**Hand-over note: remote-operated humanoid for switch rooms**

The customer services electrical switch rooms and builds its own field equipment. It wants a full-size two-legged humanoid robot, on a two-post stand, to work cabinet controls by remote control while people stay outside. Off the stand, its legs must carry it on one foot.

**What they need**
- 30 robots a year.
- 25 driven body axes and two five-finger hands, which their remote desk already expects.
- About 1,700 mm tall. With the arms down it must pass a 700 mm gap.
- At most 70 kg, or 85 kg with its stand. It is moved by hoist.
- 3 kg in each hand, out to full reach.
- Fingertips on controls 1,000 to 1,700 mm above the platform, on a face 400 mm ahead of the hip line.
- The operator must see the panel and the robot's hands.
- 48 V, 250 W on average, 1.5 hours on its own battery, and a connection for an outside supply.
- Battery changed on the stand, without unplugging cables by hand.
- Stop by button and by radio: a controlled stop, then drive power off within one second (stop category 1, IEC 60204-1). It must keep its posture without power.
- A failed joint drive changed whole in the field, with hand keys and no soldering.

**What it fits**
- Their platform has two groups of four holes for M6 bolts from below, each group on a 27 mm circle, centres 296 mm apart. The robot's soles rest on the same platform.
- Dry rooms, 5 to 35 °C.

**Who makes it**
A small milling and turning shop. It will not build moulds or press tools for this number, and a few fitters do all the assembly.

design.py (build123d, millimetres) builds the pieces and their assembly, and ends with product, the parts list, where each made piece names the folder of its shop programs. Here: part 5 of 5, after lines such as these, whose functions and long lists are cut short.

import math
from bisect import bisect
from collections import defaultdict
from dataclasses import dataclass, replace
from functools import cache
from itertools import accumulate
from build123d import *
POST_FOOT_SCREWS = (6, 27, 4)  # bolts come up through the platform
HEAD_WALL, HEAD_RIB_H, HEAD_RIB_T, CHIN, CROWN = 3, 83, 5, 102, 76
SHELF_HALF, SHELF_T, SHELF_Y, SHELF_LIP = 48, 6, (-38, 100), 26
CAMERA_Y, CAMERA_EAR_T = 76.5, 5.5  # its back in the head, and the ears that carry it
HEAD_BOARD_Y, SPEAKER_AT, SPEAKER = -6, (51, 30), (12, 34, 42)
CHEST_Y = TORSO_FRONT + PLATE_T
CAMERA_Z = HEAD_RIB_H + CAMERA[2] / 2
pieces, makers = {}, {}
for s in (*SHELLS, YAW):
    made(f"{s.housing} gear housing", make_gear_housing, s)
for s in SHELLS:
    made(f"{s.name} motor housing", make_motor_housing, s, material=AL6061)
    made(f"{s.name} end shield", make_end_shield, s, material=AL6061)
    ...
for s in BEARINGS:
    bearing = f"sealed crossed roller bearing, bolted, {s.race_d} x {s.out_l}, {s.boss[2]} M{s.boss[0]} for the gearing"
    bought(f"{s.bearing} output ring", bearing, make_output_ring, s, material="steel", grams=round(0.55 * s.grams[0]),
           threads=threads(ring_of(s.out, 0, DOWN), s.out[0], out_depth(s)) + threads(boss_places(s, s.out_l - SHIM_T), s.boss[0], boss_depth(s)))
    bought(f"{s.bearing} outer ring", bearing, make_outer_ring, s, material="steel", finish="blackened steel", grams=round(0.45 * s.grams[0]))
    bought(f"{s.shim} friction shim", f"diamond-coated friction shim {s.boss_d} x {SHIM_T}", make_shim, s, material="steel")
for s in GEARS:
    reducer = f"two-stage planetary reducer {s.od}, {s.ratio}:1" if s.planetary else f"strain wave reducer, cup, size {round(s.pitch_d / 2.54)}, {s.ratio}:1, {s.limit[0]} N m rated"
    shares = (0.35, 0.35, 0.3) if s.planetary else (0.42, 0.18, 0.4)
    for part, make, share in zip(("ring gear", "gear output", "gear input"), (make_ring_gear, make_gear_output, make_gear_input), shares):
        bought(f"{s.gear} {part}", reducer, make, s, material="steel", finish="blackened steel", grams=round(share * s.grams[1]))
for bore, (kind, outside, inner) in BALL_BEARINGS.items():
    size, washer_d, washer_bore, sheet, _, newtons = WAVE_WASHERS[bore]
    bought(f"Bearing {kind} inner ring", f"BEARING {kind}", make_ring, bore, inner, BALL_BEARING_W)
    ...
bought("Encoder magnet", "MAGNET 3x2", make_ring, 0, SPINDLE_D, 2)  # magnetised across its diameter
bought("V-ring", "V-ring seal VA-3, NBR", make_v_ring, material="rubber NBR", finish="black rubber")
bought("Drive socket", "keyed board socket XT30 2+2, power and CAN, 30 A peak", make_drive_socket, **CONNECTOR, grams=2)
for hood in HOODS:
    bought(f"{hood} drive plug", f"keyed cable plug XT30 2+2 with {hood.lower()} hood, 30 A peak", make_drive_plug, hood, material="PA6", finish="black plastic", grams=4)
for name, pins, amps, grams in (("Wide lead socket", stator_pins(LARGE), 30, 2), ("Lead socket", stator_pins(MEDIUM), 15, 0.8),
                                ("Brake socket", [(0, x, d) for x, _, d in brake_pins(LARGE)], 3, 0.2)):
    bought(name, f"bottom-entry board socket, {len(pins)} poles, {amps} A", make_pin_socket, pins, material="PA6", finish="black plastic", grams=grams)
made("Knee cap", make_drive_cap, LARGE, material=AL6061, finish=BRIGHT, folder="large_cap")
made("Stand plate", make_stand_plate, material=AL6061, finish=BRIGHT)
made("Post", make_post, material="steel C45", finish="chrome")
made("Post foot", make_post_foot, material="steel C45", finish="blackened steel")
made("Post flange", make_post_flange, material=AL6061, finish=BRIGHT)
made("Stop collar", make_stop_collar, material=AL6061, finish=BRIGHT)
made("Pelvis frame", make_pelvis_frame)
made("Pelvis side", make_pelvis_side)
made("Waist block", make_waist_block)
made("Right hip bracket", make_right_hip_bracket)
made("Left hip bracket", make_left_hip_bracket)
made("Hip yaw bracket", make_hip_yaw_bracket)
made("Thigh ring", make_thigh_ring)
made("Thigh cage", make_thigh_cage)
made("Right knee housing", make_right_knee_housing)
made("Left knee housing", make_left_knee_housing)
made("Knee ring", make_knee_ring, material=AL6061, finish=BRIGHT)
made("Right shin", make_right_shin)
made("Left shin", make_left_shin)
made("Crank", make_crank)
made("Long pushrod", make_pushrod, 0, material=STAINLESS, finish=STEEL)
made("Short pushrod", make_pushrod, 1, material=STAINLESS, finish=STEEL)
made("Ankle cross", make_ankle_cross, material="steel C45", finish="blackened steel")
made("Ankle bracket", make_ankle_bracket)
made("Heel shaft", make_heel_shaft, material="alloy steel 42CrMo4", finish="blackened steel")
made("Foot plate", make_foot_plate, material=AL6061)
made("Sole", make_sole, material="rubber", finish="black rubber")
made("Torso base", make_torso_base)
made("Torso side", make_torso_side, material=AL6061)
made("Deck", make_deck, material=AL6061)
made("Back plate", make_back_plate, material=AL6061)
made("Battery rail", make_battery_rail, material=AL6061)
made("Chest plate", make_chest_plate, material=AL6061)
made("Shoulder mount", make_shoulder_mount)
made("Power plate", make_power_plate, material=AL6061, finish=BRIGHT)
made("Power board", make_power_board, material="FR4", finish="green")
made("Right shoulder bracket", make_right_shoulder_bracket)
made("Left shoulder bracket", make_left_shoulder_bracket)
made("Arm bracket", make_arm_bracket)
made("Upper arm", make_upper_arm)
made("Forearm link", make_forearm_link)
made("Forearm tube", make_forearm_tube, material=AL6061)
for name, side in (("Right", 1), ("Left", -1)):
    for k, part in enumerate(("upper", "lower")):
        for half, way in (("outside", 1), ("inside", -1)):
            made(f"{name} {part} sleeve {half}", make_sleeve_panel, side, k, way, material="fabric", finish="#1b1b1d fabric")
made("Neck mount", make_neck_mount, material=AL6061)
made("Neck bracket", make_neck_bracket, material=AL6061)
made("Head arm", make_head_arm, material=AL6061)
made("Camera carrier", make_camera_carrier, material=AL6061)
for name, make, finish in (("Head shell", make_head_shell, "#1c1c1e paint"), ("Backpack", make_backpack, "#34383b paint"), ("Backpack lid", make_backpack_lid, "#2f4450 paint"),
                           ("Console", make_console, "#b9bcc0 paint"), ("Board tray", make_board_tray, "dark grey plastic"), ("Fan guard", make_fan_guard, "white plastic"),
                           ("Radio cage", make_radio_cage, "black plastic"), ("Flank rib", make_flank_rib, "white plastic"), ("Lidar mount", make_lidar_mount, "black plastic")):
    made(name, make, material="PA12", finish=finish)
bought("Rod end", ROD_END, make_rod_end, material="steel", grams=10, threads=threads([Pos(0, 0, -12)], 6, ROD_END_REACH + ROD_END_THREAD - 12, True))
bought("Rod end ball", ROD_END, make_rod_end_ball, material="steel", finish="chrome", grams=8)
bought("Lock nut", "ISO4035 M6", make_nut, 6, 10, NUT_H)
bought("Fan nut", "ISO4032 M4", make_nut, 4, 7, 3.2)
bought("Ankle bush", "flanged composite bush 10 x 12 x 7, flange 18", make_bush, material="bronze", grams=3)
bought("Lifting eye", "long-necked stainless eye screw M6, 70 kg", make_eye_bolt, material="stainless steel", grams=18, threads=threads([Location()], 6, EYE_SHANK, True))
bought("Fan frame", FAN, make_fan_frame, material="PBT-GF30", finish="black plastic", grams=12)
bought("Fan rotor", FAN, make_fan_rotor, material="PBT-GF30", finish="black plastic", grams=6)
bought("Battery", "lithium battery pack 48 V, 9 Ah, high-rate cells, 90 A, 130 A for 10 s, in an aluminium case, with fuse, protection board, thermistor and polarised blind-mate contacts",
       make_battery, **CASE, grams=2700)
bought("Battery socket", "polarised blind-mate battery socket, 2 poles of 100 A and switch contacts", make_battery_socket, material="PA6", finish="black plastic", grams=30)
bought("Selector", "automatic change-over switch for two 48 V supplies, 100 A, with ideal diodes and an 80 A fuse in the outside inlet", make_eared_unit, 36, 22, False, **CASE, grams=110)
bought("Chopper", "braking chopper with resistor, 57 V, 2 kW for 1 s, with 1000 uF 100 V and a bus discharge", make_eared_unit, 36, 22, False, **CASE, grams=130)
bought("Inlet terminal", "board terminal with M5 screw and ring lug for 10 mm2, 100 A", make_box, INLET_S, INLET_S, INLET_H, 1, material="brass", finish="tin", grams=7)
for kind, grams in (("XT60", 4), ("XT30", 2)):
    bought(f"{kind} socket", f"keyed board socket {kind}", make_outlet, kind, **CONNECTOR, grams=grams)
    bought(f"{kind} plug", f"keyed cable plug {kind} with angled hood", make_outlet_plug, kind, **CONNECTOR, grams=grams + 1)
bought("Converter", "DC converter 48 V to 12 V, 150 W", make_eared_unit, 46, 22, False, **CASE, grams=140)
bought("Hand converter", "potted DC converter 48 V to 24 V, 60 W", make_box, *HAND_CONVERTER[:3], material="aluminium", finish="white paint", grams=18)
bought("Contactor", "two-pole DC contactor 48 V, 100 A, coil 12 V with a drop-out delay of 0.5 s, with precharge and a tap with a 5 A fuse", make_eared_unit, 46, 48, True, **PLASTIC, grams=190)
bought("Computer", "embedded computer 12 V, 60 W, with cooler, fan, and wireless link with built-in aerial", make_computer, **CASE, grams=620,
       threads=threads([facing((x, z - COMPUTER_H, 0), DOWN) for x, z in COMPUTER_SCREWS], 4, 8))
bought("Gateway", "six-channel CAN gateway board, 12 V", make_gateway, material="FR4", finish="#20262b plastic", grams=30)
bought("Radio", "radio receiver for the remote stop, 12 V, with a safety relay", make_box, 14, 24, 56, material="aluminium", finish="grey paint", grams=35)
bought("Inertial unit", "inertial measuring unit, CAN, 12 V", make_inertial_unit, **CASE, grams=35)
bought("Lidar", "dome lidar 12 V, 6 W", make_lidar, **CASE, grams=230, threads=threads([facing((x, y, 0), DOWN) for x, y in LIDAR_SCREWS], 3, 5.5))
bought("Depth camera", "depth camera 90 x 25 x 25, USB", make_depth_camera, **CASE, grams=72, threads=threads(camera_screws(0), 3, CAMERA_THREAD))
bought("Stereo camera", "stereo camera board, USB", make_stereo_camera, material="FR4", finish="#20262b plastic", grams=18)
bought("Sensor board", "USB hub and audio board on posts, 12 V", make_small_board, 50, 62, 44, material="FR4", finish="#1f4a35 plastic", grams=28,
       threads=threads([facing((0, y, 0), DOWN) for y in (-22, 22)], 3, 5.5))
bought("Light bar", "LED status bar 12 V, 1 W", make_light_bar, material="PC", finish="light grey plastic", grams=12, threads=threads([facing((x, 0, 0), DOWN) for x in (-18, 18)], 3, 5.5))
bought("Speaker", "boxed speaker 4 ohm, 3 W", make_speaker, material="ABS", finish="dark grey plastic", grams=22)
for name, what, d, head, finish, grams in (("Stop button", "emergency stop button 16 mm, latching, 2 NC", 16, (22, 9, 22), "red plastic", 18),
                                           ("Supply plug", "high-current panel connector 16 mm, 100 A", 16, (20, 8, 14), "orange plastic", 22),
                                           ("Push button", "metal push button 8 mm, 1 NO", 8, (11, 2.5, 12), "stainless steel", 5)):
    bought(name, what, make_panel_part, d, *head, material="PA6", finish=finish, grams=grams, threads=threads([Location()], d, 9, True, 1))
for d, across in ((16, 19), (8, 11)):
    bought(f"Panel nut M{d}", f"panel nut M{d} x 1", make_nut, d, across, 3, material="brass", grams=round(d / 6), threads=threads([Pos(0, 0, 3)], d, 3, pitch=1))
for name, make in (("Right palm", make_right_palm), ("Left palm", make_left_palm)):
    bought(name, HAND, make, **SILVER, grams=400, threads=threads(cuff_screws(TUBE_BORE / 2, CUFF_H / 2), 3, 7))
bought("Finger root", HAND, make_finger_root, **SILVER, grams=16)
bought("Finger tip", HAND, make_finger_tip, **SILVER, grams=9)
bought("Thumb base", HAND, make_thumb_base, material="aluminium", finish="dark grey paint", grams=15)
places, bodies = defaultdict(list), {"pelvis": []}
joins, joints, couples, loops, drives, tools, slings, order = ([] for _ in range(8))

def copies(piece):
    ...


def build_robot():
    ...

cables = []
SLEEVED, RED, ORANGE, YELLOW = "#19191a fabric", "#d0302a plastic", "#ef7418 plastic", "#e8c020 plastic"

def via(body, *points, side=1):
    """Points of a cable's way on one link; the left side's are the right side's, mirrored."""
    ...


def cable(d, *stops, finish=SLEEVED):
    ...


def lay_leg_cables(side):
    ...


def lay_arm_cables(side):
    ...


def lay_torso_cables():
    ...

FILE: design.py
def lay_head_cables():
    head = lambda *points: via("head", *points)
    top = HEAD_RIB_H + 14
    for x in (2, 9):
        cable(6, via("torso", (x * 2, CHEST_Y, 180), (x * 2 + 14, 20, 210), (x + 48, 6, 280), (x + 52, -8, 322), (x + 40, -34, 346)), via("neck", (x + 12, -52, 1484), (x, -56, 1530)),
              head((x, -58, 36), (x + 2, -62, 74), (x + 8, -44, 98 + x), (19, x - 30, 102 + x), (20, x - 19, top)))
    for k, finish in enumerate((RED, SLEEVED)):
        cable(2, head((22 - 4 * k, -3, top), (24 - 4 * k, -8, 112), (26 - 4 * k, -30, 120 + 3 * k), (34, -14, 124 + 2 * k), (44, 14, 114), (SPEAKER_AT[0], 26, 108 + 4 * k)), finish=finish)
        for side in (-1, 1):
            cable(2, via("head", (22 - 4 * k, 5, top), (28 - 4 * k, 24, 104), (22 - 3 * k, 38, 90), (22 - 3 * k, 34, 70), (30, 21, 56 - 4 * k), (SPEAKER_AT[0], 24, 56 - 4 * k), side=side),
                  finish=YELLOW if k and side < 0 else finish)
    for k in (0, 3):
        cable(2, head((k - 22, -8, top), (k - 26, -26, 118 + k), (-8, -52, 118 + k), (16, -70, 106 + k), (24, -80, 84 + k), (4, -72, 68 + k), (-22, -56, 68 + k), (-42, -44, 84 + k), (-38, -24, 106 + k),
                      (-42, 10, 114 + k), (-SPEAKER_AT[0], 26, 108 + k)), finish=RED)
        cable(2, head((k - 22, -18, top), (k - 16, -34, 103), (k - 6, -52, 94), (6 + k, -66, 66), (6 + k, -68, 24)), via("neck", (12 + k, -66, 1512), (6 + k, -52, 1476)),
              via("torso", (-24 + k, -40, 338), (-52 + k, -27, 322), (-54 + k, -30, 260), (-44 + k, -46, 199)), finish=RED)
    cable(3, head((10, 20, HEAD_RIB_H + 7.6), (10, 40, 100), (10, 60, 98), (10, CAMERA_Y, CAMERA_Z)))
    cable(3, head((-10, 20, HEAD_RIB_H + 7.6), (-14, 36, 96), (-18, 52, 78), (-26, 76, 60), (-32, SHELF_Y[1], 58)))


def lay_cables():
    for side in (-1, 1):
        lay_leg_cables(side)
        lay_arm_cables(side)
    lay_torso_cables()
    lay_head_cables()


def room_for(joint):
    """The hands hang close by the hips, and the legs close by each other and the posts: what must move away before a joint has its whole range.
    A leg swings right back only when the robot is off its stand."""
    n, _, kind = joint.partition(" ")
    if joint == "waist":
        return {"after": {"left shoulder roll": 20, "right shoulder roll": 20}}
    if kind == "hip roll":
        return {"after": {f"{n} shoulder roll": 45, f"{'left' if n == 'right' else 'right'} hip pitch": 60, f"{'left' if n == 'right' else 'right'} shoulder roll": 20}}
    if kind == "shoulder roll":
        return {"after": {f"{n} shoulder pitch": 45}}
    if kind == "knee":
        return {"after": {f"{n} shoulder roll": 20, f"{n} hip pitch": 60}}
    if kind == "hip pitch":
        return {"after": {f"{n} shoulder roll": 70, f"{n} hip roll": 38}}
    if kind in ("hip yaw", "shoulder pitch", "arm yaw", "elbow", "forearm roll", "thumb swing", "thumb") or kind.endswith("finger"):
        return {"after": {f"{n} shoulder roll": 20}}
    return {}


RIGHT_FINGERS = ("right little finger", "right ring finger", "right middle finger")
SHOW = [
    {"move": {"left shoulder roll": 16, "right shoulder roll": 16, "neck pitch": 22}, "seconds": 0.7},
    {"move": {"right shoulder pitch": 45, "right elbow": 72, "right arm yaw": 15, "left shoulder pitch": 20, "left elbow": 55, "waist": 14, "neck yaw": -25,
              **{finger: 68 for finger in RIGHT_FINGERS}}, "seconds": 1.3},
    {"move": {"right shoulder pitch": 62, "right elbow": 40, "right index finger": 40, "right thumb swing": 30, "right thumb": 12}, "seconds": 0.7},
    {"move": {"right forearm roll": 75, "left forearm roll": 40, "left arm yaw": -20}, "seconds": 0.7},
    {"move": {"waist": -12, "neck yaw": 30, "right forearm roll": 0, "left hip pitch": 48, "left knee": 72, "left ankle pitch": -20}, "seconds": 1.3},
    {"move": {"left hip roll": 12, "left hip yaw": -15, "left ankle pitch": 15, "left ankle roll": 10, "waist": 0, "neck yaw": 0, "neck pitch": 5}, "seconds": 0.9},
    {"move": {"left hip roll": 0, "left hip yaw": 0, "left ankle pitch": 0, "left ankle roll": 0, "left hip pitch": 0, "left knee": 0}, "seconds": 1},
]


if __name__ == "__main__":
    build_robot()
    lay_cables()
    assembly = Compound(children=[
        *copies("Large gear housing"),  # Large gear housing
        *copies("Medium gear housing"),  # Medium gear housing
        *copies("Small gear housing"),  # Small gear housing
        *copies("Mini gear housing"),  # Mini gear housing
        *copies("Yaw gear housing"),  # Yaw gear housing
        *copies("Large motor housing"),  # Large motor housing
        *copies("Large end shield"),  # Large end shield
        *copies("Large cap"),  # Large cap
        *copies("Large rotor shaft"),  # Large rotor shaft
        *copies("Large rotor hub"),  # Large rotor hub
        *copies("Large spindle"),  # Large spindle
        *copies("Large driver board"),  # Large driver board
        *copies("Large gap pad"),  # Large gap pad
        *copies("Medium motor housing"),  # Medium motor housing
        *copies("Medium end shield"),  # Medium end shield
        *copies("Medium cap"),  # Medium cap
        *copies("Medium rotor shaft"),  # Medium rotor shaft
        *copies("Medium rotor hub"),  # Medium rotor hub
        *copies("Medium spindle"),  # Medium spindle
        *copies("Medium driver board"),  # Medium driver board
        *copies("Medium gap pad"),  # Medium gap pad
        *copies("Small motor housing"),  # Small motor housing
        *copies("Small end shield"),  # Small end shield
        *copies("Small cap"),  # Small cap
        *copies("Small rotor shaft"),  # Small rotor shaft
        *copies("Small rotor hub"),  # Small rotor hub
        *copies("Small spindle"),  # Small spindle
        *copies("Small driver board"),  # Small driver board
        *copies("Small gap pad"),  # Small gap pad
        *copies("Mini motor housing"),  # Mini motor housing
        *copies("Mini end shield"),  # Mini end shield
        *copies("Mini cap"),  # Mini cap
        *copies("Mini rotor shaft"),  # Mini rotor shaft
        *copies("Mini rotor hub"),  # Mini rotor hub
        *copies("Mini spindle"),  # Mini spindle
        *copies("Mini driver board"),  # Mini driver board
        *copies("Mini gap pad"),  # Mini gap pad
        *copies("Knee cap"),  # Knee cap
        *copies("Stand plate"),  # Stand plate
        *copies("Post"),  # Post
        *copies("Post foot"),  # Post foot
        *copies("Post flange"),  # Post flange
        *copies("Stop collar"),  # Stop collar
        *copies("Pelvis frame"),  # Pelvis frame
        *copies("Pelvis side"),  # Pelvis side
        *copies("Waist block"),  # Waist block
        *copies("Right hip bracket"),  # Right hip bracket
        *copies("Left hip bracket"),  # Left hip bracket
        *copies("Hip yaw bracket"),  # Hip yaw bracket
        *copies("Thigh ring"),  # Thigh ring
        *copies("Thigh cage"),  # Thigh cage
        *copies("Right knee housing"),  # Right knee housing
        *copies("Left knee housing"),  # Left knee housing
        *copies("Knee ring"),  # Knee ring
        *copies("Right shin"),  # Right shin
        *copies("Left shin"),  # Left shin
        *copies("Crank"),  # Crank
        *copies("Long pushrod"),  # Long pushrod
        *copies("Short pushrod"),  # Short pushrod
        *copies("Ankle cross"),  # Ankle cross
        *copies("Ankle bracket"),  # Ankle bracket
        *copies("Heel shaft"),  # Heel shaft
        *copies("Foot plate"),  # Foot plate
        *copies("Sole"),  # Sole
        *copies("Torso base"),  # Torso base
        *copies("Torso side"),  # Torso side
        *copies("Deck"),  # Deck
        *copies("Back plate"),  # Back plate
        *copies("Battery rail"),  # Battery rail
        *copies("Chest plate"),  # Chest plate
        *copies("Shoulder mount"),  # Shoulder mount
        *copies("Power plate"),  # Power plate
        *copies("Power board"),  # Power board
        *copies("Right shoulder bracket"),  # Right shoulder bracket
        *copies("Left shoulder bracket"),  # Left shoulder bracket
        *copies("Arm bracket"),  # Arm bracket
        *copies("Upper arm"),  # Upper arm
        *copies("Forearm link"),  # Forearm link
        *copies("Forearm tube"),  # Forearm tube
        *copies("Right upper sleeve outside"),  # Right upper sleeve outside
        *copies("Right upper sleeve inside"),  # Right upper sleeve inside
        *copies("Right lower sleeve outside"),  # Right lower sleeve outside
        *copies("Right lower sleeve inside"),  # Right lower sleeve inside
        *copies("Left upper sleeve outside"),  # Left upper sleeve outside
        *copies("Left upper sleeve inside"),  # Left upper sleeve inside
        *copies("Left lower sleeve outside"),  # Left lower sleeve outside
        *copies("Left lower sleeve inside"),  # Left lower sleeve inside
        *copies("Neck mount"),  # Neck mount
        *copies("Neck bracket"),  # Neck bracket
        *copies("Head arm"),  # Head arm
        *copies("Camera carrier"),  # Camera carrier
        *copies("Head shell"),  # Head shell
        *copies("Backpack"),  # Backpack
        *copies("Backpack lid"),  # Backpack lid
        *copies("Console"),  # Console
        *copies("Board tray"),  # Board tray
        *copies("Fan guard"),  # Fan guard
        *copies("Radio cage"),  # Radio cage
        *copies("Flank rib"),  # Flank rib
        *copies("Lidar mount"),  # Lidar mount
        *copies("Large stator"),  # Large stator
        *copies("Large rotor"),  # Large rotor
        *copies("Large brake"),  # Large brake
        *copies("Large brake disc"),  # Large brake disc
        *copies("Medium stator"),  # Medium stator
        *copies("Medium rotor"),  # Medium rotor
        *copies("Medium brake"),  # Medium brake
        *copies("Medium brake disc"),  # Medium brake disc
        *copies("Small stator"),  # Small stator
        *copies("Small rotor"),  # Small rotor
        *copies("Small brake"),  # Small brake
        *copies("Small brake disc"),  # Small brake disc
        *copies("Mini stator"),  # Mini stator
        *copies("Mini rotor"),  # Mini rotor
        *copies("Large output ring"),  # Large output ring
        *copies("Large outer ring"),  # Large outer ring
        *copies("Large friction shim"),  # Large friction shim
        *copies("Medium output ring"),  # Medium output ring
        *copies("Medium outer ring"),  # Medium outer ring
        *copies("Medium friction shim"),  # Medium friction shim
        *copies("Yaw output ring"),  # Yaw output ring
        *copies("Yaw outer ring"),  # Yaw outer ring
        *copies("Ankle output ring"),  # Ankle output ring
        *copies("Ankle outer ring"),  # Ankle outer ring
        *copies("Ankle friction shim"),  # Ankle friction shim
        *copies("Small output ring"),  # Small output ring
        *copies("Small outer ring"),  # Small outer ring
        *copies("Small friction shim"),  # Small friction shim
        *copies("Mini output ring"),  # Mini output ring
        *copies("Mini outer ring"),  # Mini outer ring
        *copies("Mini friction shim"),  # Mini friction shim
        *copies("Large ring gear"),  # Large ring gear
        *copies("Large gear output"),  # Large gear output
        *copies("Large gear input"),  # Large gear input
        *copies("Stance ring gear"),  # Stance ring gear
        *copies("Stance gear output"),  # Stance gear output
        *copies("Stance gear input"),  # Stance gear input
        *copies("Medium ring gear"),  # Medium ring gear
        *copies("Medium gear output"),  # Medium gear output
        *copies("Medium gear input"),  # Medium gear input
        *copies("Ankle ring gear"),  # Ankle ring gear
        *copies("Ankle gear output"),  # Ankle gear output
        *copies("Ankle gear input"),  # Ankle gear input
        *copies("Small ring gear"),  # Small ring gear
        *copies("Small gear output"),  # Small gear output
        *copies("Small gear input"),  # Small gear input
        *copies("Mini ring gear"),  # Mini ring gear
        *copies("Mini gear output"),  # Mini gear output
        *copies("Mini gear input"),  # Mini gear input
        *copies("Bearing 686 inner ring"),  # Bearing 686 inner ring
        *copies("Bearing 686 outer ring"),  # Bearing 686 outer ring
        *copies("Wave washer 13"),  # Wave washer 13
        *copies("Encoder ring 6"),  # Encoder ring 6
        *copies("Bearing 688 inner ring"),  # Bearing 688 inner ring
        *copies("Bearing 688 outer ring"),  # Bearing 688 outer ring
        *copies("Wave washer 16"),  # Wave washer 16
        *copies("Encoder ring 8"),  # Encoder ring 8
        *copies("Bearing 6800 inner ring"),  # Bearing 6800 inner ring
        *copies("Bearing 6800 outer ring"),  # Bearing 6800 outer ring
        *copies("Wave washer 19"),  # Wave washer 19
        *copies("Encoder ring 10"),  # Encoder ring 10
        *copies("Encoder magnet"),  # Encoder magnet
        *copies("V-ring"),  # V-ring
        *copies("Drive socket"),  # Drive socket
        *copies("Straight drive plug"),  # Straight drive plug
        *copies("Angled drive plug"),  # Angled drive plug
        *copies("Wide lead socket"),  # Wide lead socket
        *copies("Lead socket"),  # Lead socket
        *copies("Brake socket"),  # Brake socket
        *copies("Rod end"),  # Rod end
        *copies("Rod end ball"),  # Rod end ball
        *copies("Ankle bush"),  # Ankle bush
        *copies("Lifting eye"),  # Lifting eye
        *copies("Fan frame"),  # Fan frame
        *copies("Fan rotor"),  # Fan rotor
        *copies("Battery"),  # Battery
        *copies("Battery socket"),  # Battery socket
        *copies("Selector"),  # Selector
        *copies("Chopper"),  # Chopper
        *copies("Inlet terminal"),  # Inlet terminal
        *copies("XT60 socket"),  # XT60 socket
        *copies("XT60 plug"),  # XT60 plug
        *copies("XT30 socket"),  # XT30 socket
        *copies("XT30 plug"),  # XT30 plug
        *copies("Converter"),  # Converter
        *copies("Hand converter"),  # Hand converter
        *copies("Contactor"),  # Contactor
        *copies("Computer"),  # Computer
        *copies("Gateway"),  # Gateway
        *copies("Radio"),  # Radio
        *copies("Inertial unit"),  # Inertial unit
        *copies("Lidar"),  # Lidar
        *copies("Depth camera"),  # Depth camera
        *copies("Stereo camera"),  # Stereo camera
        *copies("Sensor board"),  # Sensor board
        *copies("Light bar"),  # Light bar
        *copies("Speaker"),  # Speaker
        *copies("Stop button"),  # Stop button
        *copies("Supply plug"),  # Supply plug
        *copies("Push button"),  # Push button
        *copies("Panel nut M16"),  # Panel nut M16
        *copies("Panel nut M8"),  # Panel nut M8
        *copies("Right palm"),  # Right palm
        *copies("Left palm"),  # Left palm
        *copies("Finger root"),  # Finger root
        *copies("Finger tip"),  # Finger tip
        *copies("Thumb base"),  # Thumb base
        *copies("Button screw M2.5x30"),  # Button screw M2.5x30
        *copies("Button screw M3x12"),  # Button screw M3x12
        *copies("Button screw M3x20"),  # Button screw M3x20
        *copies("Button screw M3x8"),  # Button screw M3x8
        *copies("Button screw M4x10"),  # Button screw M4x10
        *copies("Button screw M4x16"),  # Button screw M4x16
        *copies("Button screw M4x20"),  # Button screw M4x20
        *copies("Cable clip 12"),  # Cable clip 12
        *copies("Cable clip 6"),  # Cable clip 6
        *copies("Cable clip 8"),  # Cable clip 8
        *copies("Cable strap 50"),  # Cable strap 50
        *copies("Cable strap 60"),  # Cable strap 60
        *copies("Cap screw M2.5x12"),  # Cap screw M2.5x12
        *copies("Cap screw M2.5x8"),  # Cap screw M2.5x8
        *copies("Cap screw M2x25"),  # Cap screw M2x25
        *copies("Cap screw M2x5"),  # Cap screw M2x5
        *copies("Cap screw M3x10"),  # Cap screw M3x10
        *copies("Cap screw M3x12"),  # Cap screw M3x12
        *copies("Cap screw M3x30"),  # Cap screw M3x30
        *copies("Cap screw M3x40"),  # Cap screw M3x40
        *copies("Cap screw M3x45"),  # Cap screw M3x45
        *copies("Cap screw M3x8"),  # Cap screw M3x8
        *copies("Cap screw M4x10"),  # Cap screw M4x10
        *copies("Cap screw M4x12"),  # Cap screw M4x12
        *copies("Cap screw M4x14"),  # Cap screw M4x14
        *copies("Cap screw M4x16"),  # Cap screw M4x16
        *copies("Cap screw M4x25"),  # Cap screw M4x25
        *copies("Cap screw M4x35"),  # Cap screw M4x35
        *copies("Cap screw M5x12"),  # Cap screw M5x12
        *copies("Cap screw M5x14"),  # Cap screw M5x14
        *copies("Cap screw M5x16"),  # Cap screw M5x16
        *copies("Cap screw M5x20"),  # Cap screw M5x20
        *copies("Cap screw M6x14"),  # Cap screw M6x14
        *copies("Cap screw M6x16"),  # Cap screw M6x16
        *copies("Cap screw M6x25"),  # Cap screw M6x25
        *copies("Cap screw M8x20"),  # Cap screw M8x20
        *copies("Dowel 10x22"),  # Dowel 10x22
        *copies("Dowel 10x40"),  # Dowel 10x40
        *copies("Dowel 2.5x6"),  # Dowel 2.5x6
        *copies("Dowel 3x8"),  # Dowel 3x8
        *copies("Dowel 4x10"),  # Dowel 4x10
        *copies("Dowel 4x12"),  # Dowel 4x12
        *copies("Dowel 4x16"),  # Dowel 4x16
        *copies("Dowel 5x10"),  # Dowel 5x10
        *copies("Dowel 5x12"),  # Dowel 5x12
        *copies("Dowel 6x16"),  # Dowel 6x16
        *copies("Fan nut"),  # Fan nut
        *copies("Lock nut"),  # Lock nut
        *copies("Set screw M5x5"),  # Set screw M5x5
        *copies("Set screw M6x12"),  # Set screw M6x12
        *copies("Set screw M8x10"),  # Set screw M8x10
        *copies("Tapping screw 2.9x6.5"),  # Tapping screw 2.9x6.5
        *copies("Tapping screw 2.9x9.5"),  # Tapping screw 2.9x9.5
    ])

    for joint in joints:
        joint.update(room_for(joint["name"]))
    product = {
        "name": "Full-size humanoid robot on its stand",
        "yearly": 30,
        "pieces": pieces, "bodies": bodies, "joins": joins, "joints": joints, "couples": couples, "loops": loops, "slings": slings,
        "drives": drives, "tools": tools, "cables": cables, "order": order, "show": SHOW,
        "balances": True, "stands": False, "mounted": ["Post foot-1", "Post foot-2"],  # the stand is bolted down, and counts with the pelvis that it holds
        "carries": [{"on": [tool["on"]], "newtons": 10 * tool["payload_kg"]} for tool in tools],
        "spec": {"grams": 75000,  # an estimate: 62 kg of robot, 13 kg of stand
                 "size": [None, None, 1700], "volts": 48, "watts": 250, "run_hours": 1.5, "mates": [[f"Post foot-{k}", f"PCD {POST_FOOT_SCREWS[1]}"] for k in (1, 2)]},
    }
